We build industrial robots and need a servo motor for one axis, which drives an oil-filled gearbox through a pinion.
Some motors go to our assembly line; the rest are sent out singly as spares.

1. Volume: 6,000 a year.
2. Output: 600 W. 1.9 N m continuous at 3,000 rpm, 5.7 N m peak, both ways; 5,000 rpm unloaded.
3. Drive: 200 V three-phase, 3.2 A continuous, 10 A peak.
4. Gearbox face: 80 mm square, with a 61 mm bore 17 mm deep that opens into the gear chamber. Four M6 screws on a 90 mm circle, put in from the motor's side. Oil up to 80 °C, any attitude, no leaks.
5. First wheel: 9 mm wide, centred 38 mm in front of that face. It needs a pinion of 11 teeth, normal module 0.8, pressure angle 25°, helix 20° left-hand, tips 11.1 mm.
6. Room behind the face: 215 mm long including cable entries, within a 95 mm square on the axis. One side may reach 70 mm from the axis.
7. Mass: 4 kg at most.
8. With power off, it holds at least 3 N m, also when worn. Release supply: 24 V DC ±10 %, at most 1 A.
9. The controller sends 7 V at 10 kHz and reads sine and cosine of the shaft angle. It also reads a winding thermistor. Connection is by one 8-pin and one 6-pin plug on flexible leads.
10. Bearing life: 20,000 h at rated torque and speed.
11. Surroundings: 0 to 45 °C, dust and water jets (IP65).
12. A technician fits a spare without adjusting its angle sensor (the robot's axis is calibrated afterwards), and can reach the angle sensor and lead joints without opening the oil side.

The maker is a motor works with machining, press, winding and assembly shops. It buys castings, forgings, mouldings, extrusions, sheet metal, rubber goods, heat treatment, coatings and electronics.

---

**What the teeth do to the shaft**

The pinion's pitch diameter is 11 × 0.8 / cos 20° = 9.37 mm. Peak torque therefore gives 5.7 / 0.00468 = 1,220 N along the pitch circle. The flanks add 600 N of separating force and 440 N of thrust, which changes sides with the torque. The radial sum is 1,360 N at peak and 450 N at rated torque, acting 38 mm in front of the flange. This overhung load settles the front bearing, the shaft and the pinion's root.

**A pinion cut alone and pressed in**

Teeth cut directly on the shaft are the obvious choice. But a 32 mm hob needs about 12 mm of neck to clear the 18 mm shaft behind the teeth. A 7.5 mm neck, 18 mm from the load, would see 1,360 × 18 / 41.4 = 590 MPa.

So the pinion is separate. Its hob runs out in a 7.4 mm waist inside a socket in the shaft, only 7 mm from the load: 1,360 × 7 / 39.8 = 240 MPa, or 310 with the notch of its radius, against about 600. The 11 mm shank is pressed in with 0.03 mm of interference over about 14 mm. At its least, 0.022 mm, and a friction of 0.1 this holds 35 N m, against 5.7. The pinion is 16MnCr5, case-hardened. The shaft is 42CrMo4, with ground seats and an induction-hardened seal track.

**Holding a thrust that reverses**

A wave washer alone could preload both bearings, but its 90 N can't hold 440 N. The front bearing is therefore fixed on both rings: the outer by a screwed keeper, the inner by a circlip with a chosen shim. The rear bearing floats against the washer and lets the aluminium housing grow.

The bearing centres are 135 mm apart, so the front one carries 450 × 177 / 135 = 590 N at rated torque. With the thrust and the washer's force this is equivalent to about 780 N. A 6204, rated about 12.8 kN, lasts (12,800 / 780)³ million turns, or some 24,000 h. A 6203, rated about 9.6 kN, would reach only some 10,000 h. The 20 mm bore also passes over the 18 mm nose.

**Torque inside an 80 mm frame**

The housing is 79 mm square and its corners give way to the M6 heads. That leaves 75 mm for the stator. With a 46 mm bore and a 49 mm stack, rated torque asks for 1.9 / (2π × 0.023² × 0.049) = 12 kPa of shear at the bore, which is moderate for a closed motor.

Twelve teeth carry one coil each, which keeps the end turns short, and face eight poles. Separate teeth would be easier to wind, but they add joints to the magnetic path and to the roundness. I keep whole laminations and leave a 2.2 mm lane in each slot for a winding needle. At 840,000 sheets a year a progressive die is right. Film liners, moulded end insulators and moulded wedges insulate the slots. The film is PEN, good for 155 °C. PET is normally good for 130 °C, but the thermistors trip at 140 °C: an overload could hold it above its limit without a trip and age it until the winding broke through to the housing.

The drive's limits ask for 1.9 / 3.2 = 0.6 N m per ampere. Back-EMF at 5,000 rpm is then 0.6 / √3 × 524 = 180 V with the magnets at 100 °C. At 0 °C they are some 12 % stronger and give 202 V, over the 200 V supply.

The rotor has two sintered cores with eight NdFeB magnets each. Cogging repeats every 15°, so the rows are offset by 7.5°. Glass banding covers the magnets and leaves a gap of 0.67 mm to the stator.

**Keeping the stator from turning when hot**

The housing is shrunk on with 0.1 mm of interference. Aluminium outgrows steel by 11.5 × 10⁻⁶ × 75 × 100 = 0.086 mm over 100 K, so near 120 °C little grip is left. One spring pin keys the stack in a notch, and a second stands behind it.

**A brake that closes by itself**

A permanent-magnet brake is compact, but its release current must stay within a band, and the supply and the coil's temperature both vary. I choose springs. Six of 44 N press a friction disc between an armature and a fixed plate: 264 × 2 × 0.3 × 0.0219 = 3.5 N m at the lowest expected friction. With the gap worn from 0.15 to 0.3 mm the springs lose 11 N and 3.3 N m remains.

The coil has 1,000 turns and 36 ohm, so it draws 0.67 A. Hot and on 21.6 V it still gives about 400 ampere-turns. The disc slides on a square hub.

**Oil in front, water behind**

An 18 × 29 × 7 lip seal in FKM closes the shaft. For the gearbox joint, an O-ring round the pilot would be dragged over the bore's edge, so a 3 mm ring lies in the flange face, in a groove 2.3 mm deep. O-rings seal the three spigot joints, a flat gasket the terminal box, and M12 glands the two cables.

**Shells and how they are made**

A cast housing 98 mm long would need draft along its whole bore. An extruded length of 6063 needs none and brings the screw ports with it. The two shields, the rear cover and the terminal box have ribs, bosses and pockets, so they are die-cast in A380 with 0.5 mm of stock where they are turned. Four long M4 screws tie rear shield, housing and front shield together. Spacers, armature and friction disc together set the brake's air gap, so all three are turned or ground to thickness.

**Leads and service**

Lead joints behind the angle sensor would bury it. They go in a box on the housing's side, where three keyed plugs join the phases, the brake and the thermistors to the power cable. Earth has its own lug on a bare pad of the housing.

A frameless resolver sits last on the shaft. Its stator turns under three clamps and is set to zero at the works, so a spare's sensor needs no setting. Two tabs help to lever off the rear cover.

**Order of assembly**

1. Line, wind, connect and varnish the stator, then shrink on the housing and fit the pins.
2. Build and balance the rotor, then add hub, keeper, front bearing and pinion.
3. Put the rotor in the front shield. The keeper's screws pass outside the magnets.
4. Slide the housing over the rotor.
5. Build the brake and screw it into the rear shield. Lead out its wires, and put on the shield while turning the pinion until the hub enters the disc. Tighten the tie screws.
6. Fit washer, rear bearing, resolver and cover; join the leads; close the box.
7. Press in the shaft seal and fit the pilot O-ring.

**Check against the brief**

- Volume: the tooling suits 6,000 a year.
- Torque and speed: not yet met, and to be tested. At 0.6 N m per ampere, rated torque needs 3.17 of the 3.2 A and peak torque 9.5 of the 10 A; both margins are thin. The rated one leaves 0.02 N m for drag, less than the seal alone is likely to take, and cold magnets miss 5,000 rpm. The buyer must be asked for more current and for field weakening.
- Gearbox face and wheel: met. The pilot is 61 mm wide and 15 high, with four holes on 90 mm. Full teeth reach from 33.0 to 43.3 mm, and the wheel from 33.5 to 42.5.
- Room: met. 191 mm long with the gland, 84.6 mm across the cover's tabs, and 63.3 mm to the box's screw heads.
- Mass: met on an estimate of 3 to 3.5 kg; to be weighed.
- Holding torque: 3.3 N m worn, or 3.1 with springs 7 % weak, if the lining's friction is at least 0.3; to be tested. Release current: met, 0.67 A at 20 °C, and 0.80 A at 0 °C on 26.4 V. Hot and worn to 0.3 mm, the coil pulls 283 N against the strongest springs' 272 N, which is too thin a margin: coil or poles must grow, and opening is to be tested.
- Signals and plugs: met, with 8 and 6 pins, a 7 V 10 kHz resolver and thermistors in the winding.
- Bearing life: met by calculation, 24,000 h. Grease, seal lip and teeth are to be tested.
- Oil tightness, IP65 and running at 0 and 45 °C: to be tested.
- Field fitting and access: met. The resolver is preset, and cover and box open behind the oil seal.

Weak spots remain. The folding of the PEN liners needs a trial. A heat run in 45 °C air, on a gearbox at 80 °C, must show that the winding stays below 130 °C at rated torque, 10 K under the thermistors' trip. The pinion's flanks are not ground after hardening, so noise needs a trial. The teeth stand out in front, and a spare's carton must guard them.

design.py (build123d, millimetres) builds the pieces and their assembly, and ends with product, the parts list, where each made piece names the folder of its shop programs. Its other words: bodies: what moves as one, the first standing still; joins: how the copies of a body hold; joints: a tree, each at 0 in the pose drawn; after: joints that move first; stops: copies that meet at the end of a range; springs: their two ends; cables: drawn only; order: each copy with the way it comes from, and how far; show: about six seconds of the product at work; stands: false if it is held, hung or bolted down; mounted: what a wall, door or bench holds; part_of: the larger machine; in_place: wound, tied or threaded where it sits; yearly: how many are made in a year; spec: the ratings, loads, sizes and flows of such a product; drives: what moves each axis; tolerances: datums, sizes and fits that matter, by piece. Part 1 of 3:

FILE: design.py
"""Robot axis servo motor: 80 mm frame, 600 W, 12 slots and 8 poles, with pinion, holding brake and resolver."""

from math import acos, cos, degrees, pi, radians, sin, tan

from build123d import *


# Each piece has z along the shaft, toward the pinion. Names that end in _Z are stations, measured from the flange face.

# Flange, pilot and seals
FRAME, FLANGE_CORNER_D, FLANGE_T, EDGE_BREAK = 80, 104, 7, 0.3
BOLT_CIRCLE, BOLT_HOLE, BOLT_CHAMFER = 90, 7, 0.4  # four M6 screws into the gearbox
PILOT_D, PILOT_H, CHAMFER = 61, 15, 0.5
GLAND_ID, GLAND_OD, GLAND_DEPTH, PILOT_CORD = 67.5, 75, 2.3, 3  # face groove for an O-ring 67 x 3, which is stretched on
SPOT_D, SPOT_Z = 32, 14.2
SEAL_D, SEAL_W, SEAL_STOP_D = 29, 7, 25  # rotary shaft seal 18 x 29 x 7
SEAL_Z = SPOT_Z - SEAL_W

# Fits, stock and draft
SLIP, BONDED, BEARING_PRESS, SHRINK = 0.04, 0.03, 0.01, 0.1  # on the diameter
STOCK, DRAFT, CORE_DRAFT = 0.5, 1.7, 3  # die castings
GATE_FLAT = 0.5  # mouldings: the gate's scar lies below the rim
M3_CLEAR, M4_CLEAR = 3.4, 4.5
M3_TAP, M4_TAP = (3, 0.5, 7.5, 9), (4, 0.7, 7.7, 9)  # size, pitch, depth of thread, depth of drill

# Housing and its joints
BODY, BOLT_RELIEF, LOBE_R = 79, 5.5, 1.5  # corners are relieved for the bolt heads
WASHER_RELIEF, WASHER_RELIEF_L = 6.3, 15  # behind the flange, and so far into the housing, for a washer ISO 7089 M6
HOUSING_Z, HOUSING_L = -12, 98
FRONT_BORE, STATOR_D, EXTRUDED_BORE = 74, 75, 72.5
TIE_R, TIE_ANGLE, TIE_L = 41.5, 32, 112  # four M4 tie screws
TIE_SHANK, TIE_THREAD, TIE_HEAD_D, TIE_HEAD_H, TIE_KEY = 3.55, 14, 7, 4, 3
SPIGOT_L, JOINT_CORD, GROOVE_AT, GROOVE_W, GROOVE_DEPTH = 5, 1.5, 1.4, 2, 1.15
LEAD_IN = (0.4, 1)  # where an O-ring enters a bore: radial, axial

# Bearings: bore, outside, width, outside of the inner ring
FRONT_BEARING, FRONT_BEARING_Z = (20, 47, 14, 28.6), -11  # 6204, fixed on both rings
REAR_BEARING, REAR_BEARING_Z = (12, 32, 10, 18.4), -144  # 6201, floating, put in from behind
RACEWAY = 0.5  # how deep the balls run in the inner ring
KEEPER_OD, KEEPER_ID, KEEPER_T, KEEPER_R = 65, 40, 2, 28.5
KEEPER_GAP = 0.2  # the front bearing stands 0.04 to 0.24 proud of its seat, so the keeper always presses it
BEARING_SHIM, RESOLVER_SHIM = (20.1, 28, 0.2), (10, 16, 1)  # DIN 988, each chosen at assembly: bore, outside, thickness
WAVE_OD, WAVE_ID, WAVE_T, WAVE_ROOM, WAVE_H = 31.5, 25, 0.4, 2, 2.4  # 3.8 high when free, and drawn nearly as fitted
CLIP_T, CLIP_GROOVE, CLIP_DEPTH = 1.2, 1.3, 0.5  # DIN 471
CLIP_ROOM = 0.4  # behind the rotor cores, for the scatter of their lengths

# Stator
SLOTS, STATOR_BORE, SHEET, SHEETS = 12, 46, 0.35, 140
STACK_Z, STACK = -28, round(SHEETS * SHEET, 2)
TOOTH_W, SHOE_X, SHOE_SLOPE, YOKE_X, SLOT_MOUTH, SLOT_R = 6, 24.8, 33, 33.5, 2.5, 0.5
NEEDLE_LANE = 2.2  # left free in the middle of each slot for the winding needle
PEG_D, PEG_R, PEG_L = 2, 35.4, 3
PIN_D, PIN_L, PIN_TIP, PIN_PLAY = 3, 4, 36.3, 0.1  # spring pins ISO 8752: one keys the stack, one stands behind it
PIN_ASIDE, PIN_ROOM = 4, 0.7  # the rear pin stands beside the notch, behind whole iron, with room for the scatter of the stack's length
LINER_T, LINER_R, LINER_OUT, LINER_FLAP, LINER_PLAY = 0.25, 0.3, 2.5, 2.3, 0.03  # the slot liners stand out of the stack for 2.75 of creepage
WEDGE_R, WEDGE_W, WEDGE_T, BLADE_T, BLADE_END = 24.62, 4.2, 0.8, 1.1, 33.7  # a wedge shuts each slot, and its blade parts the phases
CAP_T, CAP_OD, CAP_ID, CAP_WALL, CAP_H, FENCE_H = 3.6, 73.4, 46.6, 1.8, 9, 7.5  # end insulator
LEDGE_Z, FUNNEL = LINER_OUT + 0.1, 0.4  # the liners run into funnels and are shut in under ledges
LUG_W, LUG_H = 4, 1.5  # lugs that clock the connection ring
COIL_X, COIL_R, TAIL_D, TAIL_AT = (25.2, 32.9), 0.8, 0.66, (31, 3)  # 49 turns of 0.6 wire fill 65 % of a side over the enamel
RING_OD, RING_ID, RING_T, TAIL_HOLE, LEAD_HOLE, LEAD_R = 73, 42, 1.6, 1, 1.4, 31
LEAD_ANGLES = {"U": -42, "V": -12, "W": 18}
SENSOR_COILS, SENSOR_X, SENSOR_SIZE = (1, 2, 3), 27, (3, 6, 1.8)  # a bead on a coil of each phase
SENSOR_HOLE, SENSOR_HOLE_R, SENSOR_HOLE_ANGLE = 3.5, 30.5, 45  # their leads pass through the ring
LINER_L, COIL_GAP = STACK + 2 * LINER_OUT, NEEDLE_LANE / 2 / cos(pi / SLOTS)
RING_Z = STACK_Z - STACK - CAP_H

# Rotor
POLES, SKEW, CORE_D, RIB_W, RIB_H = 8, 7.5, 38, 1.5, 0.8
MAGNET_T, MAGNET_EDGE, MAGNET_ARC, BOND, WRAP_T = 3, 1, 39.5, 0.03, 0.3
BALANCE_D, BALANCE_T, BALANCE_HOLE, BALANCE_R, BALANCE_HOLES = 42, 2, 3.2, 15.25, 12
CORE_KEY, HUB_KEY, KEY_PRESS = (6, 40, 3.5, 2.8), (5, 10, 3, 2.3), 0.02  # DIN 6885 A in P9 seats: width, length, depth in shaft and hub

# Shaft
NOSE_D, NOSE_Z, NOSE_CHAMFER = 18, 32, 0.3
COLLAR_D, CORE_SEAT, HUB_SEAT, NECK_D, TAIL_SEAT = 26, 19, 16, 15.8, 9.52
JOURNAL_Z, SHAFT_END_Z, RELIEF_W, RELIEF_DEPTH = 5.9, -160.5, 1.3, 0.2
SHANK_D, SHANK_PRESS, SHANK_L, SOCKET_DRILL = 11, 0.03, 23, 10.8  # the pinion's shank is pressed in to the socket's floor
SNAP_ROOT, SNAP_OD = 15.1, 18.6  # snap ring SW 16 behind the brake hub
TAIL_TAP = (4, 0.7, 10, 12)

# Pinion
TEETH, MODULE, HELIX, PRESSURE, BACKLASH = 11, 0.8, -20, 25, 0.06  # left-handed
TIP_D, FACE_W, TOOTH_CHAMFER, TOOTH_ANGLE = 11.1, 12, 0.7, 272
LAND_D, LAND_H, CENTRE_MOUTH, CENTRE_DRILL, CENTRE_DEPTH = 7, 0.1, 4.4, 2, 4
DENTS, DENT_R, DENT_D, DENT_ANGLE = 6, 2.9, 0.6, 31
# The hob runs out in a smooth waist inside the socket. At peak torque the waist bears 240 MPa (310 with its radius) under an unground case,
# and the shank's edge 140 MPa (340 with the press fit), against about 600
WAIST_D, WAIST_Z, WAIST_R, RUN_OUT_R = 7.4, -1, 2, 12
PITCH_D = TEETH * MODULE / cos(radians(HELIX))
SHIFT = (TIP_D - PITCH_D) / (2 * MODULE) - 1
TWIST = degrees(2 * FACE_W * tan(radians(HELIX)) / PITCH_D)

# Brake, spring-applied and released by 24 V
BRAKE_D, BRAKE_L, BRAKE_BORE, BRAKE_Z, BRAKE_R = 62, 21, 18, -130, 28
BRAKE_SCREW_ANGLES = (0, 110, 250)  # uneven, so that it fits its shield one way only
WINDOW_ID, WINDOW_OD, WINDOW_DEPTH = 32, 50, 17
BOBBIN_WALL, BOBBIN_L, BOBBIN_PLAY, BOBBIN_TAPER, WINDING_D = 0.9, 16, 0.1, 0.2, 48.5
AIR_GAP, ARMATURE_T, DISC_T, PLATE_T = 0.15, 3.8, 4, 2.8
DISC_D, LINING_ID, DISC_BOSS, DISC_BOSS_H, DISC_RELIEF, DISC_FUNNEL, PLATE_BORE = 49, 38, 35, 5, 0.4, 1, 37
HUB_AF, HUB_R, HUB_L, HUB_Z, HUB_PLAY, HUB_LEAD, HUB_LAND = 22, 2.5, 12, -102.8, 0.1, 0.6, 0.2
SPACER_D, SPACER_BORE, NOTCH_W, NOTCH_R, SPACER_ANGLE = 6, 3.2, 6.12, 27.6, 60
SPRINGS, SPRING_ANGLE, SPRING_OD, SPRING_WIRE, SPRING_L, SPRING_POCKET = 6, 30, 4.2, 0.8, 12, 4.4
LEAD_SLOT_W, LEAD_SLOT_DEPTH = 4, 7  # open to the pole face: the coil's leads and their splices drop in with it
SPACER_L = AIR_GAP + ARMATURE_T + DISC_T
POLE_Z = BRAKE_Z + BRAKE_L

# Rear shield
REAR_Z = HOUSING_Z - HOUSING_L
REAR_FLANGE, BARREL_D, ROOM_D, FLOOR_T, BRAKE_STEP = 7.5, 75.4, 69.6, 4, 2
COVER_SPIGOT, COVER_SPIGOT_ID, EAR_D = 69, 63, 7.6
BOSS_D, BOSS_HOLE, LEAD_WAY_W, LEAD_WAY_DEPTH, LEAD_WAY_ANGLE = 44, 24, 7, 6, 240
COVER_Z = BRAKE_Z - FLOOR_T

# Resolver, frameless size 15, with its clamps
RESOLVER_D, RESOLVER_L, RESOLVER_BORE, RESOLVER_ROTOR = 36.83, 16, 21, 20.4
RESOLVER_RIM, RESOLVER_GROOVE, RESOLVER_NECK = 2, 2.36, 34.29
RESOLVER_Z = REAR_BEARING_Z - RESOLVER_SHIM[2]
CLAMP_Z = RESOLVER_Z - RESOLVER_L + RESOLVER_RIM + RESOLVER_GROOVE
CLAMP_R, CLAMP_W, CLAMP_T, CLAMP_NOSE, CLAMP_HEEL, CLAMP_ANGLE = 22.5, 10, 2, 5.2, 5, 73  # tightened to 0.35 N m
HEEL_R, CLAMP_GAP = 25.5, 0.4  # each clamp bridges from a raised heel to the resolver's rim, whose height scatters by 0.18

# Rear cover
COVER_D, COVER_L, COVER_WALL, COVER_EAR, COVER_R = 74, 34, 2.6, 4, 4
PRY_R = 38.5  # two tabs stand out over the shield, to lever the cover off its greased O-ring

# Terminal box, on the side of the housing that x points to. Its x runs rearward and its z outward
BOX_Z, BOX_L, BOX_W, BOX_H, BOX_WALL, BOX_R = -81.5, 56, 42, 20, 2.5, 4
BOX_SCREW, BOX_BOSS, BOX_PAD_W, GLAND_X, GLAND_H = 16, 3.6, 17, 31, 10
GASKET_T, GASKET_GAP, GASKET_RIM, GASKET_BOSS = 1, 0.8, 3.2, 4.8
LEAD_HOLE_D, LEAD_HOLE_X, EARTH_AT = 14, 15, (7, 12)
PAIR_X, PAIR_H, PAIR_APART, PAIR_PITCH, PAIR_L, PAIR_NOSE, PAIR_T = -2, 13.5, 9.5, 3, 9, 5, 4.6  # three plugs lie side by side in it

# Cables and plugs
POWER_D, CORE_WIRE, THIN_WIRE = 7.2, 1.6, 1
SIGNAL_D, SENSOR_WIRE, SIGNAL_R, SIGNAL_BOSS = 5.5, 0.7, 22, 17
SIGNAL_Z = RESOLVER_Z - RESOLVER_L / 2
LOOP_R = 30.5  # the resolver's leads lie in a loop, so that it can be set with the cover off
GLAND_THREAD, GLAND_AF, GLAND_L = (12, 1.5, 6), 15, 20  # cable glands M12 x 1.5: size, pitch and length of the thread
GROMMET_BORE, GROMMET_LIP, GROMMET_RIM, GROMMET_SQUEEZE, GROMMET_GROOVE = 11.5, 1.5, 1.3, 0.25, 2.4
SLEEVE_L, SLEEVE_WALL = 14, 0.5
PLUG_L, PLUG_W, PLUG_PITCH, PLUG_MARGIN = 28, 10, 4.2, 5

ROLL, AXIS_H = -36, FLANGE_CORNER_D / 2
MOTOR = Pos(0, 0, AXIS_H) * Rot(90, 0, 0) * Rot(0, 0, ROLL)


def polar(r, angle):
    return r * cos(radians(angle)), r * sin(radians(angle))


def circle_of(r, count, start=0):
    return [polar(r, start + 360 * k / count) for k in range(count)]


def lean(depth, angle=DRAFT):
    """How far a drafted wall moves over its depth."""
    return depth * tan(radians(angle))


BOLTS = circle_of(BOLT_CIRCLE / 2, 4, 45)
TIES, COVER_SCREWS = circle_of(TIE_R, 4, TIE_ANGLE), circle_of(TIE_R, 4, 90 - TIE_ANGLE)
KEEPER_SCREWS, PEGS = circle_of(KEEPER_R, 4, 45), circle_of(PEG_R, 2, 90)
BRAKE_SCREWS, SPACERS = [polar(BRAKE_R, angle) for angle in BRAKE_SCREW_ANGLES], circle_of(BRAKE_R, 3, SPACER_ANGLE)
SPRING_SEATS, CLAMPS = circle_of(BRAKE_R, SPRINGS, SPRING_ANGLE), circle_of(CLAMP_R, 3, CLAMP_ANGLE)
BOX_SCREWS = [(x * BOX_SCREW, y * BOX_SCREW) for x, y in ((1, 1), (-1, 1), (-1, -1), (1, -1))]
PINS = [(BOX_Z - z, y) for z, y in ((STACK_Z - STACK + 7, 0), (STACK_Z - STACK - PIN_D / 2 - PIN_ROOM, PIN_ASIDE))]


def outline(points, plane=Plane.XY):
    """A closed sketch through (x, y) or (x, y, corner radius)."""
    with BuildSketch(plane) as sketch:
        with BuildLine():
            Polyline(*[p[:2] for p in points], close=True)
        make_face()
        for x, y, radius in (p for p in points if len(p) == 3):
            fillet(sketch.vertices().sort_by_distance((x, y, 0))[0], radius)
    return sketch.sketch


def section(points):
    """The half section of a round piece through (r, z), to be revolved."""
    return outline(points, Plane.XZ)


def band(inner_d, outer_d, z0, z1):
    return section([(inner_d / 2, z0), (outer_d / 2, z0), (outer_d / 2, z1), (inner_d / 2, z1)])


def drilled(d, depth, tap=None, chamfer=0):
    """What a drill, and a tap after it, take out below z = 0."""
    mouth = tap[0] / 2 if tap else d / 2
    wall = [(mouth, -tap[2]), (d / 2, -tap[2])] if tap else []
    start = [(mouth + chamfer, 0), (mouth, -chamfer)] if chamfer else [(mouth, 0)]
    with BuildPart() as tool:
        revolve(section([(0, 0), *start, *wall, (d / 2, -depth), (0, -depth - lean(d / 2, 31))]), Axis.Z)
    return tool.part


def tapped(tap):
    return drilled(tap[0] - tap[1], tap[3], tap)


def cored(d, depth):
    """What a tapered core pin leaves open below z = 0."""
    with BuildPart() as pin:
        revolve(section([(0, 0), (d / 2, 0), (d / 2 - lean(depth, CORE_DRAFT), -depth, 0.5), (0, -depth)]), Axis.Z)
    return pin.part


def on_face(points, z, flip=False):
    return [Pos(x, y, z) * Rot(180 * flip, 0, 0) for x, y in points]


def radial(angle, r, z):
    """A place on the side of a round piece, its z pointing outward."""
    return Rot(0, 0, angle) * Pos(r, 0, z) * Rot(0, 90, 0)


def spigot(d, z, way):
    """A spigot that rises from z, without its O-ring groove."""
    r = (d - SLIP) / 2
    return [(r, z), (r, z + way * (SPIGOT_L - CHAMFER)), (r - CHAMFER, z + way * SPIGOT_L)]


def spigot_groove(d, z, way):
    return band(d - 2 * GROOVE_DEPTH, d + 1, z + way * GROOVE_AT, z + way * (GROOVE_AT + GROOVE_W))


def body_points(relief=BOLT_RELIEF):
    """The body's outline: a square whose corners give way to the bolt heads."""
    half, inner = BODY / 2, BOLTS[0][0] - relief
    corner = [(half, inner, LOBE_R), (inner, inner, relief), (inner, half, LOBE_R)]
    return [(x * c - y * s, x * s + y * c, r) for c, s in ((1, 0), (0, 1), (-1, 0), (0, -1)) for x, y, r in corner]


# Front shield: the turned contours as (r, z)
SEAT_Z, KEEPER_Z = FRONT_BEARING_Z + FRONT_BEARING[2], FRONT_BEARING_Z + KEEPER_GAP
PILOT_CUT = [(PILOT_D / 2 - CHAMFER, PILOT_H), (PILOT_D / 2, PILOT_H - CHAMFER), (PILOT_D / 2, 0), (FLANGE_CORNER_D / 2 + 1, 0)]
SEAL_CUT = [(SPOT_D / 2, PILOT_H), (SPOT_D / 2, SPOT_Z), (SEAL_D / 2 + EDGE_BREAK, SPOT_Z), (SEAL_D / 2, SPOT_Z - CHAMFER),
            (SEAL_D / 2, SEAL_Z), (SEAL_STOP_D / 2, SEAL_Z), (SEAL_STOP_D / 2, SEAT_Z + 1)]
FRONT_SPIGOT_CUT = [*spigot(FRONT_BORE, HOUSING_Z, -1)[::-1], (FLANGE_CORNER_D / 2, HOUSING_Z)]
FRONT_SEAT_CUT = [(KEEPER_OD / 2 + CHAMFER, KEEPER_Z), (FRONT_BEARING[1] / 2 + CHAMFER, KEEPER_Z),
                  (FRONT_BEARING[1] / 2, KEEPER_Z + CHAMFER), (FRONT_BEARING[1] / 2, SEAT_Z), (KEEPER_ID / 2 - 0.5, SEAT_Z)]
FRONT_WALL, WEB_T, SEAL_BOSS, BEARING_BOSS, FRONT_ROOM = 4, 5.5, 35, 56, 68


def cast_front_shield():
    """The front shield as it leaves the die, which parts at the flange face."""
    back, seat, stop = HOUSING_Z - SPIGOT_L, FRONT_BEARING[1] / 2 - STOCK, SEAL_STOP_D / 2 - STOCK
    boss_z, pocket_z, pilot, rim = FRONT_BEARING_Z - STOCK, PILOT_H - FRONT_WALL, PILOT_D / 2 + STOCK, FRONT_BORE / 2 + STOCK
    with BuildPart() as shield:
        with BuildSketch(Plane.XY.offset(STOCK)):
            Rectangle(FRAME, FRAME)
            Circle(FLANGE_CORNER_D / 2, mode=Mode.INTERSECT)
        extrude(dir=(0, 0, -1), amount=FLANGE_T + STOCK, taper=DRAFT)
        extrude(outline(body_points(WASHER_RELIEF), Plane.XY.offset(-FLANGE_T)), dir=(0, 0, -1), amount=-HOUSING_Z - FLANGE_T + STOCK, taper=DRAFT)
        revolve(section([(0, PILOT_H), (pilot, PILOT_H), (pilot + lean(PILOT_H), STOCK, 0.5), (rim + lean(SPIGOT_L), STOCK),
                         (rim + lean(SPIGOT_L), HOUSING_Z), (rim, back), (0, back)]), Axis.Z)
        # Seal bore, bearing bore and the pockets that keep the walls even
        revolve(section([
            (0, PILOT_H), (SEAL_D / 2 - STOCK, PILOT_H), (SEAL_D / 2 - STOCK - lean(SEAL_W, CORE_DRAFT), SEAL_Z + STOCK), (stop, SEAL_Z + STOCK),
            (stop + lean(2, CORE_DRAFT), SEAT_Z + 2), (SEAL_BOSS / 2 - lean(5, 4), SEAT_Z + 2, 0.8), (SEAL_BOSS / 2, pocket_z, 1),
            (seat - lean(pocket_z - boss_z, 2.3), pocket_z, 1),
            (seat, boss_z), (BEARING_BOSS / 2, boss_z), (BEARING_BOSS / 2 + STOCK, -WEB_T, 1.5),
            (FRONT_ROOM / 2 - lean(-back - WEB_T, CORE_DRAFT), -WEB_T, 1.5), (FRONT_ROOM / 2, back), (0, back)]), Axis.Z, mode=Mode.SUBTRACT)
        with BuildSketch(Plane.XY.offset(pocket_z + 1)):  # ribs on which the bearing stops
            with PolarLocations(seat - 0.5, 8, 22.5):
                Rectangle(5.5, 4)
        extrude(dir=(0, 0, -1), amount=pocket_z + 1 - SEAT_Z + STOCK, taper=CORE_DRAFT + 1)
        with BuildSketch(Plane.XY.offset(-WEB_T + 2)):  # ribs that take the keeper's screws
            with PolarLocations(KEEPER_R + 1.5, 4, 45):
                Rectangle(10, 7.2)
        extrude(dir=(0, 0, -1), amount=2 - WEB_T - boss_z, taper=4)
        inner, outer, floor = GLAND_ID / 2 + STOCK, GLAND_OD / 2 - STOCK, STOCK - GLAND_DEPTH
        revolve(section([(inner - 0.2, STOCK), (inner, floor, 0.5), (outer, floor, 0.5), (outer + 0.2, STOCK)]), Axis.Z, mode=Mode.SUBTRACT)
        for points, d in ((TIES, M4_TAP[0] - M4_TAP[1] - 0.2), (COVER_SCREWS, M4_CLEAR)):  # the lobes are cored
            with Locations(*on_face(points, HOUSING_Z - STOCK, flip=True)):
                add(cored(d, M4_TAP[3]), mode=Mode.SUBTRACT)
    return shield.part


def make_front_shield():
    top, back = PILOT_H + 1, HOUSING_Z - SPIGOT_L - 1
    with BuildPart() as shield:
        add(cast_front_shield())
        revolve(section([(PILOT_CUT[0][0] - 1, top), *PILOT_CUT, (PILOT_CUT[-1][0], top)]), Axis.Z, mode=Mode.SUBTRACT)
        revolve(section([(0, PILOT_H), *SEAL_CUT, (0, SEAL_CUT[-1][1])]), Axis.Z, mode=Mode.SUBTRACT)
        revolve(section([(FRONT_SPIGOT_CUT[0][0] - 1, back), *FRONT_SPIGOT_CUT, (FRONT_SPIGOT_CUT[-1][0], back)]), Axis.Z, mode=Mode.SUBTRACT)
        revolve(spigot_groove(FRONT_BORE, HOUSING_Z, -1), Axis.Z, mode=Mode.SUBTRACT)
        revolve(section([(0, back), (FRONT_SEAT_CUT[0][0], back), *FRONT_SEAT_CUT, (0, SEAT_Z)]), Axis.Z, mode=Mode.SUBTRACT)
        face = shield.faces().filter_by(Plane.XY).filter_by_position(Axis.Z, -0.01, 0.01)[0]
        chamfer(face.outer_wire().edges(), EDGE_BREAK)
        revolve(band(GLAND_ID, GLAND_OD, -GLAND_DEPTH, 0), Axis.Z, mode=Mode.SUBTRACT)
        with Locations(*on_face(BOLTS, 0)):
            add(drilled(BOLT_HOLE, FLANGE_T + 1, chamfer=BOLT_CHAMFER), mode=Mode.SUBTRACT)
        with Locations(*on_face(TIES, HOUSING_Z, flip=True)):
            add(tapped(M4_TAP), mode=Mode.SUBTRACT)
        with Locations(*on_face(KEEPER_SCREWS, KEEPER_Z, flip=True)):
            add(tapped(M3_TAP), mode=Mode.SUBTRACT)
    return shield.part


# Housing: its origin is its front face, and the stator stops on the step in its bore
HOUSING_CUT = [(STATOR_D / 2 + LEAD_IN[0], -HOUSING_L), (STATOR_D / 2, LEAD_IN[1] - HOUSING_L), (STATOR_D / 2, STACK_Z - HOUSING_Z),
               (FRONT_BORE / 2, STACK_Z - HOUSING_Z), (FRONT_BORE / 2, -LEAD_IN[1]), (FRONT_BORE / 2 + LEAD_IN[0], 0)]
BOX_SEAT, WALL_DRILL = radial(0, BODY / 2, BOX_Z - HOUSING_Z), 8


def make_housing():  # its end faces, bores, threads and the earth pad stay bare of anodising
    with BuildPart() as housing:
        extrude(outline(body_points()), dir=(0, 0, -1), amount=HOUSING_L)
        with Locations(*TIES, *COVER_SCREWS):  # eight ports keep the profile's walls even; four take the tie screws
            Hole(M4_CLEAR / 2)
        revolve(section([(0, -HOUSING_L), *HOUSING_CUT, (0, 0)]), Axis.Z, mode=Mode.SUBTRACT)
        with BuildSketch():
            with Locations(*[(x * (1 + 10 / abs(x)), y * (1 + 10 / abs(y))) for x, y in BOLTS]):
                RectangleRounded(2 * (10 + WASHER_RELIEF), 2 * (10 + WASHER_RELIEF), WASHER_RELIEF)
        extrude(amount=-WASHER_RELIEF_L, mode=Mode.SUBTRACT)
        for points, d in (([(LEAD_HOLE_X, 0)], LEAD_HOLE_D), (PINS, PIN_D), (BOX_SCREWS, M3_TAP[0]), ([EARTH_AT], M4_TAP[0])):
            with Locations(*[BOX_SEAT * Pos(x, y) for x, y in points]):
                Hole(d / 2, depth=WALL_DRILL)
    return housing.part


# Rear shield: its origin is the face that meets the housing
FLOOR, BACK, BOSS_END = BRAKE_Z - REAR_Z, COVER_Z - REAR_Z, CLAMP_Z - REAR_Z
WASHER_SEAT, RESOLVER_SEAT = REAR_BEARING_Z + REAR_BEARING[2] + WAVE_ROOM - REAR_Z, RESOLVER_Z - REAR_Z
BRAKE_SEAT_R, REAR_SEAT_R, RESOLVER_SEAT_R = BRAKE_D / 2 + SLIP, (REAR_BEARING[1] + SLIP / 2) / 2, (RESOLVER_D + SLIP) / 2
REAR_SPIGOT_CUT = [*spigot(STATOR_D, 0, 1)[::-1], (FLANGE_CORNER_D / 2, 0)]
REAR_ROOM_CUT = [(BRAKE_SEAT_R + CHAMFER, SPIGOT_L), (BRAKE_SEAT_R + CHAMFER, FLOOR + BRAKE_STEP), (BRAKE_SEAT_R, FLOOR + BRAKE_STEP - CHAMFER),
                 (BRAKE_SEAT_R, FLOOR), (BOSS_HOLE / 2 - 1, FLOOR)]
COVER_SPIGOT_CUT = [*spigot(COVER_SPIGOT, BACK, -1)[::-1], (FLANGE_CORNER_D / 2, BACK)]
CLAMP_SEAT = BOSS_END + CLAMP_GAP
RESOLVER_CUT = [(CLAMP_R + EAR_D, BOSS_END), (HEEL_R, BOSS_END), (HEEL_R - CLAMP_GAP, CLAMP_SEAT), (RESOLVER_SEAT_R + EDGE_BREAK, CLAMP_SEAT),
                (RESOLVER_SEAT_R, CLAMP_SEAT + EDGE_BREAK), (RESOLVER_SEAT_R, RESOLVER_SEAT), (REAR_SEAT_R + CHAMFER, RESOLVER_SEAT),
                (REAR_SEAT_R, RESOLVER_SEAT + CHAMFER), (REAR_SEAT_R, WASHER_SEAT), (BOSS_HOLE / 2 - 1, WASHER_SEAT)]


def lugs(z, r0, r1, width, count, start):
    """Round-ended lugs that run out from a wall at r0 to a screw at r1."""
    with BuildSketch(Plane.XY.offset(z)) as sketch:
        with PolarLocations((r0 + r1) / 2, count, start):
            SlotCenterToCenter(abs(r1 - r0), width)
    return sketch.sketch


def cast_rear_shield():
    """The rear shield as it leaves the die, which parts at the front of its flange."""
    back, end, rim, small = BACK - STOCK, BOSS_END - CLAMP_GAP, STATOR_D / 2 + STOCK, COVER_SPIGOT / 2 + STOCK
    seat, bore, floor = REAR_SEAT_R - STOCK, RESOLVER_SEAT_R - STOCK, FLOOR + STOCK
    with BuildPart() as shield:
        extrude(outline(body_points(), Plane.XY.offset(STOCK)), dir=(0, 0, -1), amount=REAR_FLANGE + STOCK, taper=DRAFT)
        extrude(lugs(-REAR_FLANGE, BARREL_D / 2 - 2, TIE_R, EAR_D, 4, 90 - TIE_ANGLE), dir=(0, 0, -1), amount=-back - REAR_FLANGE, taper=1.3)
        revolve(section([
            (0, SPIGOT_L), (rim, SPIGOT_L), (rim + lean(SPIGOT_L, CORE_DRAFT), 0), (BARREL_D / 2, -REAR_FLANGE), (BARREL_D / 2 - lean(-back - REAR_FLANGE), back),
            (small + lean(SPIGOT_L, CORE_DRAFT), back, 0.5), (small, BACK - SPIGOT_L), (COVER_SPIGOT_ID / 2 + lean(SPIGOT_L, 5), BACK - SPIGOT_L),
            (COVER_SPIGOT_ID / 2, BACK, 0.7), (BOSS_D / 2, BACK, 1.5), (BOSS_D / 2 - lean(BACK - end, 2.3), end), (0, end)]), Axis.Z)
        extrude(lugs(BACK, BOSS_D / 2 - 2, HEEL_R - 1.5, EAR_D + 1, 3, CLAMP_ANGLE), dir=(0, 0, -1), amount=BACK - end, taper=2.3)
        revolve(section([
            (0, SPIGOT_L), (ROOM_D / 2, SPIGOT_L), (ROOM_D / 2 - lean(SPIGOT_L - FLOOR - BRAKE_STEP, 2), FLOOR + BRAKE_STEP, 1.5),
            (BRAKE_SEAT_R - STOCK, FLOOR + BRAKE_STEP), (BRAKE_SEAT_R - STOCK - lean(BRAKE_STEP, 8), floor, 0.8), (BOSS_HOLE / 2 + lean(3, 6), floor),
            (BOSS_HOLE / 2, WASHER_SEAT - STOCK), (seat - lean(WASHER_SEAT - RESOLVER_SEAT, CORE_DRAFT), WASHER_SEAT - STOCK, 0.8), (seat, RESOLVER_SEAT - STOCK),
            (bore - lean(RESOLVER_SEAT - end, CORE_DRAFT), RESOLVER_SEAT - STOCK, 0.8), (bore, end), (0, end)]), Axis.Z, mode=Mode.SUBTRACT)
        with BuildSketch(Plane.XY.offset(end)):  # notch for the resolver's leads
            with Locations(polar(BOSS_D / 2 - 2, LEAD_WAY_ANGLE)):
                Rectangle(10, LEAD_WAY_W + 1, rotation=LEAD_WAY_ANGLE)
        extrude(dir=(0, 0, 1), amount=LEAD_WAY_DEPTH + STOCK, taper=5, mode=Mode.SUBTRACT)
        for points, d, depth in ((TIES, M4_CLEAR - 0.4, REAR_FLANGE - 1), (COVER_SCREWS, M4_CLEAR, 14)):  # the lobes are cored
            with Locations(*on_face(points, STOCK)):
                add(cored(d, depth), mode=Mode.SUBTRACT)
        with Locations(*on_face(CLAMPS, floor)):  # and so are the ribs under the clamps
            add(cored(5, 14), mode=Mode.SUBTRACT)
    return shield.part


def make_rear_shield():  # its turned faces stay bare of paint, and bond it to the earthed housing
    top, end = SPIGOT_L + 1, BOSS_END - 1
    with BuildPart() as shield:
        add(cast_rear_shield())
        revolve(section([(REAR_SPIGOT_CUT[0][0] - 1, top), *REAR_SPIGOT_CUT, (REAR_SPIGOT_CUT[-1][0], top)]), Axis.Z, mode=Mode.SUBTRACT)
        revolve(spigot_groove(STATOR_D, 0, 1), Axis.Z, mode=Mode.SUBTRACT)
        revolve(section([(0, SPIGOT_L), *REAR_ROOM_CUT, (0, FLOOR)]), Axis.Z, mode=Mode.SUBTRACT)
        revolve(section([(COVER_SPIGOT_CUT[0][0], end), *COVER_SPIGOT_CUT, (COVER_SPIGOT_CUT[-1][0], end)]), Axis.Z, mode=Mode.SUBTRACT)
        revolve(spigot_groove(COVER_SPIGOT, BACK, -1), Axis.Z, mode=Mode.SUBTRACT)
        revolve(section([(0, end), (RESOLVER_CUT[0][0], end), *RESOLVER_CUT, (0, WASHER_SEAT)]), Axis.Z, mode=Mode.SUBTRACT)
        with Locations(*on_face(TIES, 0)):
            Hole(M4_CLEAR / 2, depth=REAR_FLANGE + 0.1)
        with Locations(*on_face(BRAKE_SCREWS, FLOOR)):
            Hole(M3_CLEAR / 2, depth=FLOOR_T + 0.1)
        with Locations(*on_face(COVER_SCREWS, BACK, flip=True), *on_face(CLAMPS, CLAMP_SEAT, flip=True)):
            add(tapped(M3_TAP), mode=Mode.SUBTRACT)
    return shield.part


# Rear cover: its origin is its rim
COVER_CUT = [(FLANGE_CORNER_D / 2, 0), (COVER_SPIGOT / 2 + LEAD_IN[0], 0), (COVER_SPIGOT / 2, -LEAD_IN[1]),
             (COVER_SPIGOT / 2, -SPIGOT_L - 0.5), (COVER_SPIGOT / 2 - 1, -SPIGOT_L - 1.5)]
SIGNAL_FACE = COVER_WALL - COVER_L - GLAND_THREAD[2]


def cast_rear_cover():
    """The cover as it leaves the die, which parts at its rim."""
    mouth, depth = COVER_SPIGOT / 2 - 0.3, COVER_L - COVER_WALL
    with BuildPart() as cover:
        revolve(section([(0, STOCK), (COVER_D / 2, STOCK), (COVER_D / 2 - lean(COVER_L), -COVER_L, COVER_R), (0, -COVER_L)]), Axis.Z)
        extrude(lugs(STOCK, COVER_D / 2 - 2, TIE_R, EAR_D, 4, 90 - TIE_ANGLE), dir=(0, 0, -1), amount=COVER_EAR + STOCK, taper=CORE_DRAFT)
        extrude(lugs(STOCK, COVER_D / 2 - 2, PRY_R, EAR_D, 2, 90), dir=(0, 0, -1), amount=COVER_EAR + STOCK, taper=CORE_DRAFT)
        with BuildSketch(Plane.XY.offset(-COVER_L)):  # boss for the gland
            with Locations((SIGNAL_R, 0)):
                Circle(SIGNAL_BOSS / 2)
        extrude(dir=(0, 0, -1), amount=-SIGNAL_FACE - COVER_L, taper=CORE_DRAFT)
        revolve(section([(0, STOCK), (mouth, STOCK), (mouth - lean(depth, 1.8), -depth, 2), (0, -depth)]), Axis.Z, mode=Mode.SUBTRACT)
        with Locations((SIGNAL_R, 0, -depth)):
            add(cored(GLAND_THREAD[0] - GLAND_THREAD[1] - 1, GLAND_THREAD[2] - 2), mode=Mode.SUBTRACT)
    return cover.part


def make_rear_cover():
    with BuildPart() as cover:
        add(cast_rear_cover())
        revolve(section([(0, 1), (COVER_CUT[0][0], 1), *COVER_CUT, (0, COVER_CUT[-1][1])]), Axis.Z, mode=Mode.SUBTRACT)
        with Locations(*COVER_SCREWS):
            Hole(M3_CLEAR / 2)
        with Locations((SIGNAL_R, 0)):
            Hole(GLAND_THREAD[0] / 2)
    return cover.part


# Terminal box: its origin is the middle of its rim
def box_room(wall, boss):
    """The inside of the box, which gives way to the bosses of its four screws."""
    x, y, near, far = BOX_L / 2 - wall, BOX_W / 2 - wall, BOX_SCREW - boss, BOX_SCREW + boss
    corner = [(x, y, 1.5), (far, y, 1.5), (far, near, boss - 0.6), (near, near, boss - 0.6), (near, y, 1.5)]
    side = [*corner, *[(-x, y, r) for x, y, r in corner[::-1]]]
    return [*side, *[(-x, -y, r) for x, y, r in side]]


def gland_core(out=1):
    """The pin of the slide that cores the gland's thread, from its tip to so far outside the pad."""
    size, pitch, length = GLAND_THREAD
    return radial(0, GLAND_X + out, GLAND_H) * cored(size - pitch - 0.5 + 2 * lean(out, CORE_DRAFT), length - 1.5 + out)


def cast_terminal_box():
    """The box as it leaves the die, which parts at its rim."""
    rim, roof, inward = Plane.XY.offset(-STOCK), Plane.XY.offset(BOX_H - BOX_WALL), lean(BOX_H - BOX_WALL, 2.3)
    pad = (BOX_L / 2 - 1.5, GLAND_X + STOCK + lean(GLAND_H))
    with BuildPart() as box:
        with BuildSketch(rim):
            RectangleRounded(BOX_L, BOX_W, BOX_R)
        extrude(amount=BOX_H + STOCK, taper=DRAFT)
        fillet(box.faces().sort_by(Axis.Z)[-1].edges(), 1.2)
        with BuildSketch(rim):  # pad for the gland
            with Locations((sum(pad) / 2, 0)):
                RectangleRounded(pad[1] - pad[0], BOX_PAD_W + 1, 0.9)
        extrude(amount=GLAND_H + BOX_PAD_W / 2 + STOCK, taper=DRAFT)
        loft([outline(box_room(BOX_WALL, BOX_BOSS), rim), outline(box_room(BOX_WALL + inward, BOX_BOSS + inward), roof)], ruled=True, mode=Mode.SUBTRACT)
        fillet(box.faces().filter_by(Plane.XY).sort_by_distance(roof.origin)[0].edges(), 1)
        with Locations(*on_face(BOX_SCREWS, -STOCK, flip=True)):
            add(cored(M3_CLEAR - 0.3, 8), mode=Mode.SUBTRACT)
        add(gland_core(), mode=Mode.SUBTRACT)
    return box.part


def make_terminal_box():  # left bare, so that its screws bond it to the housing
    with BuildPart() as box:
        add(cast_terminal_box())
        split(bisect_by=Plane.XY, keep=Keep.TOP)
        split(bisect_by=Plane.YZ.offset(GLAND_X), keep=Keep.BOTTOM)
        with Locations(*BOX_SCREWS):
            Hole(M3_CLEAR / 2)
        with Locations(radial(0, GLAND_X, GLAND_H)):
            Hole(GLAND_THREAD[0] / 2, depth=GLAND_THREAD[2] + 2)
    return box.part


def make_box_gasket():
    with BuildPart() as gasket:
        with BuildSketch():
            RectangleRounded(BOX_L, BOX_W, BOX_R)
            add(outline(box_room(GASKET_RIM, GASKET_BOSS)), mode=Mode.SUBTRACT)
            with Locations(*BOX_SCREWS):
                Circle(M3_CLEAR / 2, mode=Mode.SUBTRACT)
        extrude(amount=GASKET_T)
    return gasket.part


# Shaft: its origin lies in the flange face. Each seat: diameter, from, to
COLLAR_Z, CORE_END_Z = STACK_Z + BALANCE_T, STACK_Z - STACK - BALANCE_T
SEATS = {
    "seal": (NOSE_D, NOSE_Z, JOURNAL_Z + CHAMFER),  # the track runs on behind the seal
    "front bearing": (FRONT_BEARING[0] + BEARING_PRESS, JOURNAL_Z, FRONT_BEARING_Z),
    "collar": (COLLAR_D, FRONT_BEARING_Z, COLLAR_Z),
    "cores": (CORE_SEAT - BONDED, COLLAR_Z, HUB_Z + HUB_L),  # cores and hub slide on over their keys and are bonded
    "hub": (HUB_SEAT - BONDED, HUB_Z + HUB_L, HUB_Z - 3),
    "neck": (NECK_D, HUB_Z - 3.5, REAR_BEARING_Z + REAR_BEARING[2]),
    "rear bearing": (REAR_BEARING[0] + BEARING_PRESS, REAR_BEARING_Z + REAR_BEARING[2], REAR_BEARING_Z + CHAMFER),
    "resolver": (TAIL_SEAT - 0.02, REAR_BEARING_Z + CHAMFER, SHAFT_END_Z),
}
CLIP_Z = SEAT_Z + BEARING_SHIM[2]
SHAFT_GROOVES = [  # root diameter, lower edge, width: three grooves for rings, and the grinding reliefs
    (FRONT_BEARING[0] - 2 * CLIP_DEPTH, CLIP_Z + CLIP_T - CLIP_GROOVE, CLIP_GROOVE), (FRONT_BEARING[0] - 2 * RELIEF_DEPTH, FRONT_BEARING_Z, RELIEF_W),
    (CORE_SEAT - 2 * CLIP_DEPTH, CORE_END_Z - CLIP_ROOM - CLIP_GROOVE, CLIP_GROOVE), (SNAP_ROOT, HUB_Z - CLIP_GROOVE - 0.1, CLIP_GROOVE),
    *[(round(SEATS[seat][0], 1) - 2 * RELIEF_DEPTH, SEATS[seat][1] - RELIEF_W, RELIEF_W) for seat in ("cores", "hub", "rear bearing", "resolver")]]
KEY_SEATS = [(CORE_KEY, CORE_SEAT / 2 - CORE_KEY[2], STACK_Z - STACK / 2), (HUB_KEY, HUB_SEAT / 2 - HUB_KEY[2], HUB_Z + HUB_L / 2)]  # key, floor, middle


def shaft_contour(stock={}):
    """(r, z) from the nose to the tail, with a lead-in wherever a part slides on; stock is left on the seats named."""
    points = []
    for name, (d, front, back) in SEATS.items():
        r, edge = d / 2 + stock.get(name, 0), NOSE_CHAMFER if name in ("seal", "neck") else CHAMFER
        points += [(r - edge, front), (r, front - edge)] if name in ("seal", "collar") else [(r, front)]
        points += [(r, back)] if name in ("seal", "front bearing", "hub") else [(r, back + edge), (r - edge, back)]
    return points


def make_shaft():
    with BuildPart() as shaft:
        revolve(section([(0, NOSE_Z), *shaft_contour(), (0, SHAFT_END_Z)]), Axis.Z)
        for root, z, width in SHAFT_GROOVES:
            revolve(band(root, root + 2, z, z + width), Axis.Z, mode=Mode.SUBTRACT)
        with Locations((0, 0, NOSE_Z)):  # ground socket for the pinion
            Hole(SOCKET_DRILL / 2, depth=SHANK_L)
            CounterSinkHole(SHANK_D / 2, SHANK_D / 2 + EDGE_BREAK, depth=SHANK_L - CHAMFER, counter_sink_angle=90)
        with Locations(*on_face([(0, 0)], SHAFT_END_Z, flip=True)):
            add(drilled(TAIL_TAP[0] - TAIL_TAP[1], TAIL_TAP[3], TAIL_TAP, chamfer=CHAMFER), mode=Mode.SUBTRACT)
        for (width, length, *_), floor, middle in KEY_SEATS:
            with BuildSketch(Plane.YZ.offset(floor)):
                with Locations((0, middle)):
                    SlotCenterToCenter(length - width, width - KEY_PRESS, rotation=90)
            extrude(amount=width, mode=Mode.SUBTRACT)
    return shaft.part


# Pinion: its origin lies in the shaft's end face
SHANK_R = (SHANK_D + SHANK_PRESS) / 2
TEETH_END = WAIST_Z + (WAIST_R**2 - (WAIST_R - (TIP_D - WAIST_D) / 2) ** 2) ** 0.5
RUN_OUT_END = WAIST_Z - (RUN_OUT_R**2 - (RUN_OUT_R - SHANK_R + WAIST_D / 2) ** 2) ** 0.5
PINION_CUT = [(LAND_D / 2, FACE_W + LAND_H), (LAND_D / 2 + LAND_H, FACE_W), (TIP_D / 2 - TOOTH_CHAMFER, FACE_W), (TIP_D / 2, FACE_W - TOOTH_CHAMFER), (TIP_D / 2, TEETH_END)]
SHANK_CUT = [(SHANK_R, RUN_OUT_END), (SHANK_R, 1.2 - SHANK_L), (SHANK_R - 0.4, -SHANK_L)]
CENTRE_CONE = (CENTRE_MOUTH - CENTRE_DRILL) / 2 / tan(radians(30))


def tooth_outline():
    """The involute teeth across the axis, one of them on x."""
    across = tan(radians(PRESSURE)) / cos(radians(HELIX))
    base, root, tip = PITCH_D / 2 / (1 + across**2) ** 0.5, TIP_D / 2 - 2.25 * MODULE, TIP_D / 2 + 0.1
    thick = (MODULE * (pi / 2 + 2 * SHIFT * tan(radians(PRESSURE))) - BACKLASH) / cos(radians(HELIX))

    def half(r):
        roll = acos(min(base / r, 1))
        return degrees(thick / PITCH_D + across - acos(base / (PITCH_D / 2)) - tan(roll) + roll)

    radii = [base + (tip - base) * k / 5 for k in range(6)]
    with BuildSketch() as sketch:
        with BuildLine():
            for at in (360 * k / TEETH for k in range(TEETH)):
                Spline(*[polar(r, at - half(r)) for r in radii])
                Line(polar(tip, at - half(tip)), polar(tip, at + half(tip)))
                Spline(*[polar(r, at + half(r)) for r in radii])
                ThreePointArc(polar(base, at + half(base)), polar(root, at + 180 / TEETH), polar(base, at + 360 / TEETH - half(base)))
        make_face()
    return sketch.face()


def make_pinion():  # the flanks stay as hobbed and hardened, and are not finished after
    top, below = FACE_W + LAND_H, -WAIST_Z
    with BuildPart() as pinion:
        teeth = Solid.extrude_linear_with_rotation(tooth_outline(), (0, 0, 0), (0, 0, FACE_W + 2 * below), TWIST * (FACE_W + 2 * below) / FACE_W)
        with Locations(Pos(0, 0, -below) * Rot(0, 0, -TWIST * below / FACE_W)):
            add(teeth)
        with BuildSketch(Plane.XZ):
            with BuildLine():
                Polyline((0, WAIST_Z), (0, top), *PINION_CUT)
                RadiusArc(PINION_CUT[-1], (WAIST_D / 2, WAIST_Z), -WAIST_R)
                Line((WAIST_D / 2, WAIST_Z), (0, WAIST_Z))
            make_face()
        revolve(axis=Axis.Z, mode=Mode.INTERSECT)
        with BuildSketch(Plane.XZ):
            with BuildLine():
                RadiusArc((WAIST_D / 2, WAIST_Z), SHANK_CUT[0], -RUN_OUT_R)
                Polyline(*SHANK_CUT, (0, -SHANK_L), (0, WAIST_Z), (WAIST_D / 2, WAIST_Z))
            make_face()
        revolve(axis=Axis.Z)
        centre = revolve(section([(0, 0), (CENTRE_MOUTH / 2, 0), (CENTRE_DRILL / 2, -CENTRE_CONE), (CENTRE_DRILL / 2, -CENTRE_DEPTH),
                                  (0, -CENTRE_DEPTH - lean(CENTRE_DRILL / 2, 31))]), Axis.Z, mode=Mode.PRIVATE)
        with Locations(*on_face([(0, 0)], top), *on_face([(0, 0)], -SHANK_L, flip=True)):  # it is hobbed and ground between these centres
            add(centre, mode=Mode.SUBTRACT)
        with Locations(*on_face(DENT_POINTS, top)):
            Cone(0, DENT_D, DENT_D, mode=Mode.SUBTRACT)
    return pinion.part


PINION_TURN = TOOTH_ANGLE - ROLL - TWIST
DENT_POINTS = circle_of(DENT_R, DENTS, DENT_ANGLE - ROLL - PINION_TURN)


def mirrored_slot(side):
    """Both flanks of the slot that follows the tooth on x, from the points of one flank."""
    c, s = polar(1, 360 / SLOTS)
    return [*side, *[(x * c + y * s, x * s - y * c, *r) for x, y, *r in side[::-1]]]


def slot_points():
    half, (dx, dy) = 180 / SLOTS, polar(1, 90 + SHOE_SLOPE)
    nx, ny = polar(1, half - 90)
    run = (SLOT_MOUTH / 2 - SHOE_X * nx - TOOTH_W / 2 * ny) / (dx * nx + dy * ny)
    tip, (ux, uy) = (SHOE_X + run * dx, TOOTH_W / 2 + run * dy), polar(2.5, half)
    return mirrored_slot([(tip[0] - ux, tip[1] - uy), tip, (SHOE_X, TOOTH_W / 2, SLOT_R), (YOKE_X, TOOTH_W / 2, SLOT_R), (YOKE_X, lean(YOKE_X, half) - COIL_GAP)])


PIN_NOTCH = [(x, y, 0.3) for x, y in ((PIN_TIP - PIN_PLAY, -(PIN_D + PIN_PLAY) / 2), (STATOR_D / 2 + 0.5, -(PIN_D + PIN_PLAY) / 2),
                                      (STATOR_D / 2 + 0.5, (PIN_D + PIN_PLAY) / 2), (PIN_TIP - PIN_PLAY, (PIN_D + PIN_PLAY) / 2))]


def make_stator_lamination():
    with BuildPart() as lamination:
        with BuildSketch():
            Circle((STATOR_D + SHRINK) / 2)
            Circle(STATOR_BORE / 2, mode=Mode.SUBTRACT)
            with PolarLocations(0, SLOTS):
                add(outline(slot_points()), mode=Mode.SUBTRACT)
            add(outline(PIN_NOTCH), mode=Mode.SUBTRACT)
        extrude(amount=SHEET)
        with Locations(*PEGS):
            Hole(PEG_D / 2)
    return lamination.part

def liner_points(lift=0):
    """The middle of the film on one flank of a tooth: from the flap under the shoe, along the slot's floor, and across the needle's lane."""
    inset, (dx, dy) = LINER_PLAY + LINER_T / 2, polar(LINER_FLAP, 90 + SHOE_SLOPE)
    x, y, yoke = SHOE_X + lean(inset, 45 - SHOE_SLOPE / 2), TOOTH_W / 2 + inset, YOKE_X - inset - lift
    lane = (yoke, lean(YOKE_X, 180 / SLOTS) - COIL_GAP - lean(inset + lift, 90 / SLOTS))
    return [(x + dx, y + dy), (x, y), (yoke, y), *mirrored_slot([lane])]


def folded_film(points):
    with BuildPart() as film:
        with BuildSketch():
            with BuildLine():
                FilletPolyline(*points, radius=LINER_R + LINER_T / 2)
            trace(line_width=LINER_T)
        extrude(amount=LINER_L / 2, both=True)
    return film.part


def make_slot_liner():
    return folded_film(liner_points())


def make_lapping_liner():  # the second half
    return folded_film(liner_points(LINER_T + LINER_PLAY))


def make_slot_wedge():
    """Its head lies behind the slot's mouth, and its blade in the needle's lane, along x."""
    root = WEDGE_R + WEDGE_T
    side = [(WEDGE_R, WEDGE_W / 2), (root, WEDGE_W / 2), (root, BLADE_T / 2, 0.2), (BLADE_END, BLADE_T / 2 - lean(BLADE_END - root, 1))]
    with BuildPart() as wedge:
        extrude(outline([*side, *[(x, -y, *r) for x, y, *r in side[::-1]]]), amount=STACK / 2 + CAP_T, both=True)
        for end in (1, -1):  # the blade's ends are raked, to slide in between the coils
            extrude(section([(root, end * (STACK / 2 + CAP_T)), (BLADE_END, end * (STACK / 2 + CAP_T)), (BLADE_END, end * LINER_L / 2)]),
                    amount=WEDGE_W, both=True, mode=Mode.SUBTRACT)
    return wedge.part


def insulator_slot(z, room):
    """The opening between two arms of the end insulator; room is how far it stands back from the iron's slot."""
    flank, yoke = TOOTH_W / 2 - room, YOKE_X + max(room, LINER_PLAY)
    return outline(mirrored_slot([(CAP_ID / 2 - 2, flank), (yoke, flank, SLOT_R), (yoke, lean(yoke, 180 / SLOTS) - COIL_GAP)]), Plane.XY.offset(z))


def make_end_insulator():
    wall, ledge, flat = CAP_OD / 2 - CAP_WALL, LINER_PLAY + LINER_T, CAP_OD / 2 - GATE_FLAT
    funnel = loft([insulator_slot(0, FUNNEL), insulator_slot(LEDGE_Z, LINER_PLAY)])
    mouth = extrude(insulator_slot(LEDGE_Z, -ledge), dir=(0, 0, 1), amount=CAP_T - LEDGE_Z)
    with BuildPart() as cap:
        revolve(section([(CAP_ID / 2, 0), (CAP_OD / 2, 0), (CAP_OD / 2 - 0.2, CAP_H), (wall + 0.15, CAP_H), (wall, CAP_T), (CAP_ID / 2, CAP_T)]), Axis.Z)
        with BuildSketch(Plane.YZ.offset(COIL_X[0] - 0.1)):  # the wire bends over bevelled edges
            for side in (1, -1):
                with Locations((side * (TOOTH_W / 2 + ledge), CAP_T)):
                    Rectangle(0.7, 0.7, rotation=45)
        bevels = extrude(dir=(1, 0, 0), amount=COIL_X[1] - COIL_X[0] + 0.1, mode=Mode.PRIVATE)
        for cut in (funnel, mouth, bevels):
            with PolarLocations(0, SLOTS):
                add(cut, mode=Mode.SUBTRACT)
        extrude(section([(flat, 0), (flat + 1, 0), (flat + 1, CAP_H), (flat - 0.2, CAP_H)]), amount=10, both=True, mode=Mode.SUBTRACT)
        with BuildSketch(Plane.XY.offset(CAP_T)):  # fences keep the end turns out of the bore
            with PolarLocations(SHOE_X - 0.7, SLOTS):
                Rectangle(1.3, TOOTH_W)
        extrude(amount=FENCE_H - CAP_T, taper=1.5)
        with BuildSketch(Plane.XY.offset(CAP_H)):
            with PolarLocations(wall + CAP_WALL / 2, 4, 45):
                Rectangle(1.2, LUG_W)
        extrude(amount=LUG_H, taper=2)
        with BuildSketch():
            with Locations(*PEGS):
                Circle(PEG_D / 2 - 0.12)
        extrude(dir=(0, 0, -1), amount=PEG_L, taper=2)
    return cap.part


COIL_W, COIL_L = TOOTH_W + 2 * (LINER_T + 2 * LINER_PLAY), STACK + 2 * CAP_T


def coil_build(x):
    """How thick the winding lies on the tooth, up to the needle's lane."""
    return lean(x, 180 / SLOTS) - COIL_GAP - COIL_W / 2


def make_stator_coil():
    """One tooth's winding about the middle of the stack, with its two ends led down into the connection ring."""
    with BuildPart() as coil:
        for x in COIL_X:
            with BuildSketch(Plane.YZ.offset(x)):
                RectangleRounded(COIL_W + 2 * coil_build(x), COIL_L + 2 * coil_build(x), COIL_R + coil_build(x))
        loft(ruled=True)
        with BuildSketch(Plane.YZ):
            RectangleRounded(COIL_W, COIL_L, COIL_R)
        extrude(amount=YOKE_X, mode=Mode.SUBTRACT)
        with BuildSketch(Plane.XY.offset(-COIL_L / 2 - 2)):
            with Locations(TAIL_AT, (TAIL_AT[0], -TAIL_AT[1])):
                Circle(TAIL_D / 2)
        extrude(amount=-(CAP_H - CAP_T - 2 + RING_T + 0.8))
    return coil.part


# Connection ring: it lies face down, so its angles run the other way
def ring_holes():
    """Each plated hole by its name: (x, y, diameter)."""
    holes = {name: (*polar(LEAD_R, -angle), LEAD_HOLE) for name, angle in LEAD_ANGLES.items()}
    for k in range(SLOTS):
        c, s = polar(1, -360 * k / SLOTS)
        for end, y in (("start", TAIL_AT[1]), ("end", -TAIL_AT[1])):
            holes[k, end] = (TAIL_AT[0] * c - y * s, TAIL_AT[0] * s + y * c, TAIL_HOLE)
    return holes


RING_NOTCH = (CAP_OD / 2 - CAP_WALL, LUG_W + 0.4)  # its floor and its width


def make_connection_ring():
    with BuildPart() as ring:
        with BuildSketch():
            Circle(RING_OD / 2)
            Circle(RING_ID / 2, mode=Mode.SUBTRACT)
            with PolarLocations(RING_NOTCH[0] + 2, 4, 45):
                RectangleRounded(4, RING_NOTCH[1], 0.5, mode=Mode.SUBTRACT)
            for x, y, d in (*ring_holes().values(), (*polar(SENSOR_HOLE_R, -SENSOR_HOLE_ANGLE), SENSOR_HOLE)):
                with Locations((x, y)):
                    Circle(d / 2, mode=Mode.SUBTRACT)
        extrude(amount=RING_T)
    return ring.part


def make_thermistor():  # a bead in its insulating sleeve
    with BuildPart() as sensor:
        Box(*SENSOR_SIZE, align=(Align.CENTER, Align.CENTER, Align.MIN))
        fillet(sensor.edges().filter_by(Axis.Y), 0.5)
    return sensor.part


def pin_places(pins):
    return [PAIR_PITCH * (k - (pins - 1) / 2) for k in range(pins)]


def pair_body(pins, start, end):
    """A crimp housing along x from start to end, where its wires enter."""
    with BuildPart() as body:
        with BuildSketch(Plane.YZ.offset(start)):
            RectangleRounded(pins * PAIR_PITCH + 1, PAIR_T, 0.4)
        extrude(amount=end - start)
        with BuildSketch(Plane.YZ.offset(end)):
            with Locations(*[(y, 0) for y in pin_places(pins)]):
                Rectangle(2.2, 2.2)
        extrude(amount=2 if end < start else -2, mode=Mode.SUBTRACT)
    return body.part


def pair_nose(pins, play):
    """The plug's nose, keyed by one cut corner."""
    half, high = pins * PAIR_PITCH / 2 - 0.3 + play, PAIR_T / 2 - 0.8 + play
    return outline([(-half, -high), (half - 1, -high), (half, 1 - high), (half, high), (-half, high)], Plane.YZ)


def make_lead_socket(pins):
    with BuildPart() as socket:
        add(pair_body(pins, 0, -PAIR_L))
        extrude(pair_nose(pins, 0.05), dir=(-1, 0, 0), amount=PAIR_NOSE + 0.1, mode=Mode.SUBTRACT)
        with Locations((-PAIR_NOSE / 2 - 0.5, 0, PAIR_T / 2)):  # window for the catch
            Box(2.1, 2.4, 2, mode=Mode.SUBTRACT)
    return socket.part


def make_lead_plug(pins):
    top, catch = PAIR_T / 2 - 0.8, 0.5 - PAIR_NOSE / 2
    with BuildPart() as plug:
        add(pair_body(pins, 0, PAIR_L - PAIR_NOSE / 2))
        extrude(pair_nose(pins, 0), dir=(-1, 0, 0), amount=PAIR_NOSE)
        extrude(section([(catch, top), (catch, top + 0.45), (catch - 2, top)]), amount=1, both=True)
    return plug.part


def make_spring_pin():
    with BuildPart() as pin:
        revolve(band(PIN_D - 1.2, PIN_D + SLIP, 0, PIN_L), Axis.Z, revolution_arc=345)
    return pin.part


def core_outline():
    """Ribs space the magnets. They stand half the skew off the keyway, so that a core turned over gives the second row."""
    with BuildSketch() as sketch:
        Circle(CORE_D / 2)
        with PolarLocations(CORE_D / 2, POLES, SKEW / 2):
            RectangleRounded(2 * RIB_H, RIB_W, 0.3)
    return sketch.sketch


def keyed_bore(d, key, stock=0):
    with BuildSketch() as sketch:
        Circle((d - stock) / 2)
        with Locations((d / 2, 0)):
            RectangleRounded(2 * key[3], key[0] + SLIP, 0.3)
    return sketch.sketch


def bore_chamfers(d, z0, z1):
    return section([(0, z0), (d / 2 + CHAMFER, z0), (d / 2 - CHAMFER, z0 + 2 * CHAMFER), (d / 2 - CHAMFER, z1 - 2 * CHAMFER), (d / 2 + CHAMFER, z1), (0, z1)])


def make_rotor_core():
    with BuildPart() as core:
        extrude(core_outline(), amount=STACK / 4, both=True)
        extrude(keyed_bore(CORE_SEAT, CORE_KEY), amount=STACK, both=True, mode=Mode.SUBTRACT)
        revolve(bore_chamfers(CORE_SEAT, -STACK / 4, STACK / 4), Axis.Z, mode=Mode.SUBTRACT)
    return core.part


def make_magnet():
    seat, half = CORE_D / 2 + BOND, MAGNET_ARC / 2
    with BuildPart() as magnet:
        with BuildSketch():
            with BuildLine():
                ThreePointArc(polar(seat, -half), (seat, 0), polar(seat, half))
                ThreePointArc(polar(seat + MAGNET_EDGE, -half), (seat + MAGNET_T, 0), polar(seat + MAGNET_EDGE, half))
                for side in (half, -half):
                    Line(polar(seat, side), polar(seat + MAGNET_EDGE, side))
            make_face()
        extrude(amount=STACK / 4 - 0.1, both=True)
    return magnet.part


def make_tube(inner_d, outer_d, length):
    with BuildPart() as tube:
        revolve(band(inner_d, outer_d, 0, length), Axis.Z)
    return tube.part


def make_rotor_wrap():
    inner = CORE_D + 2 * (BOND + MAGNET_T)
    return make_tube(inner, inner + 2 * WRAP_T, STACK)


def flat_ring(outer_d, inner_d, thickness, holes, hole_d):
    with BuildPart() as ring:
        with BuildSketch():
            Circle(outer_d / 2)
            Circle(inner_d / 2, mode=Mode.SUBTRACT)
            with Locations(*holes):
                Circle(hole_d / 2, mode=Mode.SUBTRACT)
        extrude(amount=thickness)
    return ring.part


BALANCE_BORE, BALANCE_POINTS = CORE_SEAT + 0.2, circle_of(BALANCE_R, BALANCE_HOLES)


def make_balance_ring():  # its holes take balancing putty
    return flat_ring(BALANCE_D, BALANCE_BORE, BALANCE_T, BALANCE_POINTS, BALANCE_HOLE)


def make_bearing_keeper():
    return flat_ring(KEEPER_OD, KEEPER_ID, KEEPER_T, KEEPER_SCREWS, M3_CLEAR)


def make_fixed_plate():
    return flat_ring(BRAKE_D, PLATE_BORE, PLATE_T, SPACERS, M3_CLEAR)


def make_key(width, length):
    with BuildPart() as key:
        with BuildSketch(Plane.YZ):
            SlotOverall(length, width, rotation=90)
        extrude(amount=width)
    return key.part


# Brake body: its origin is its back
BRAKE_CUT = [(BRAKE_D / 2, BRAKE_L), (BRAKE_D / 2, CHAMFER), (BRAKE_D / 2 - CHAMFER, 0)]
POCKET_DEPTH = SPRING_L - AIR_GAP
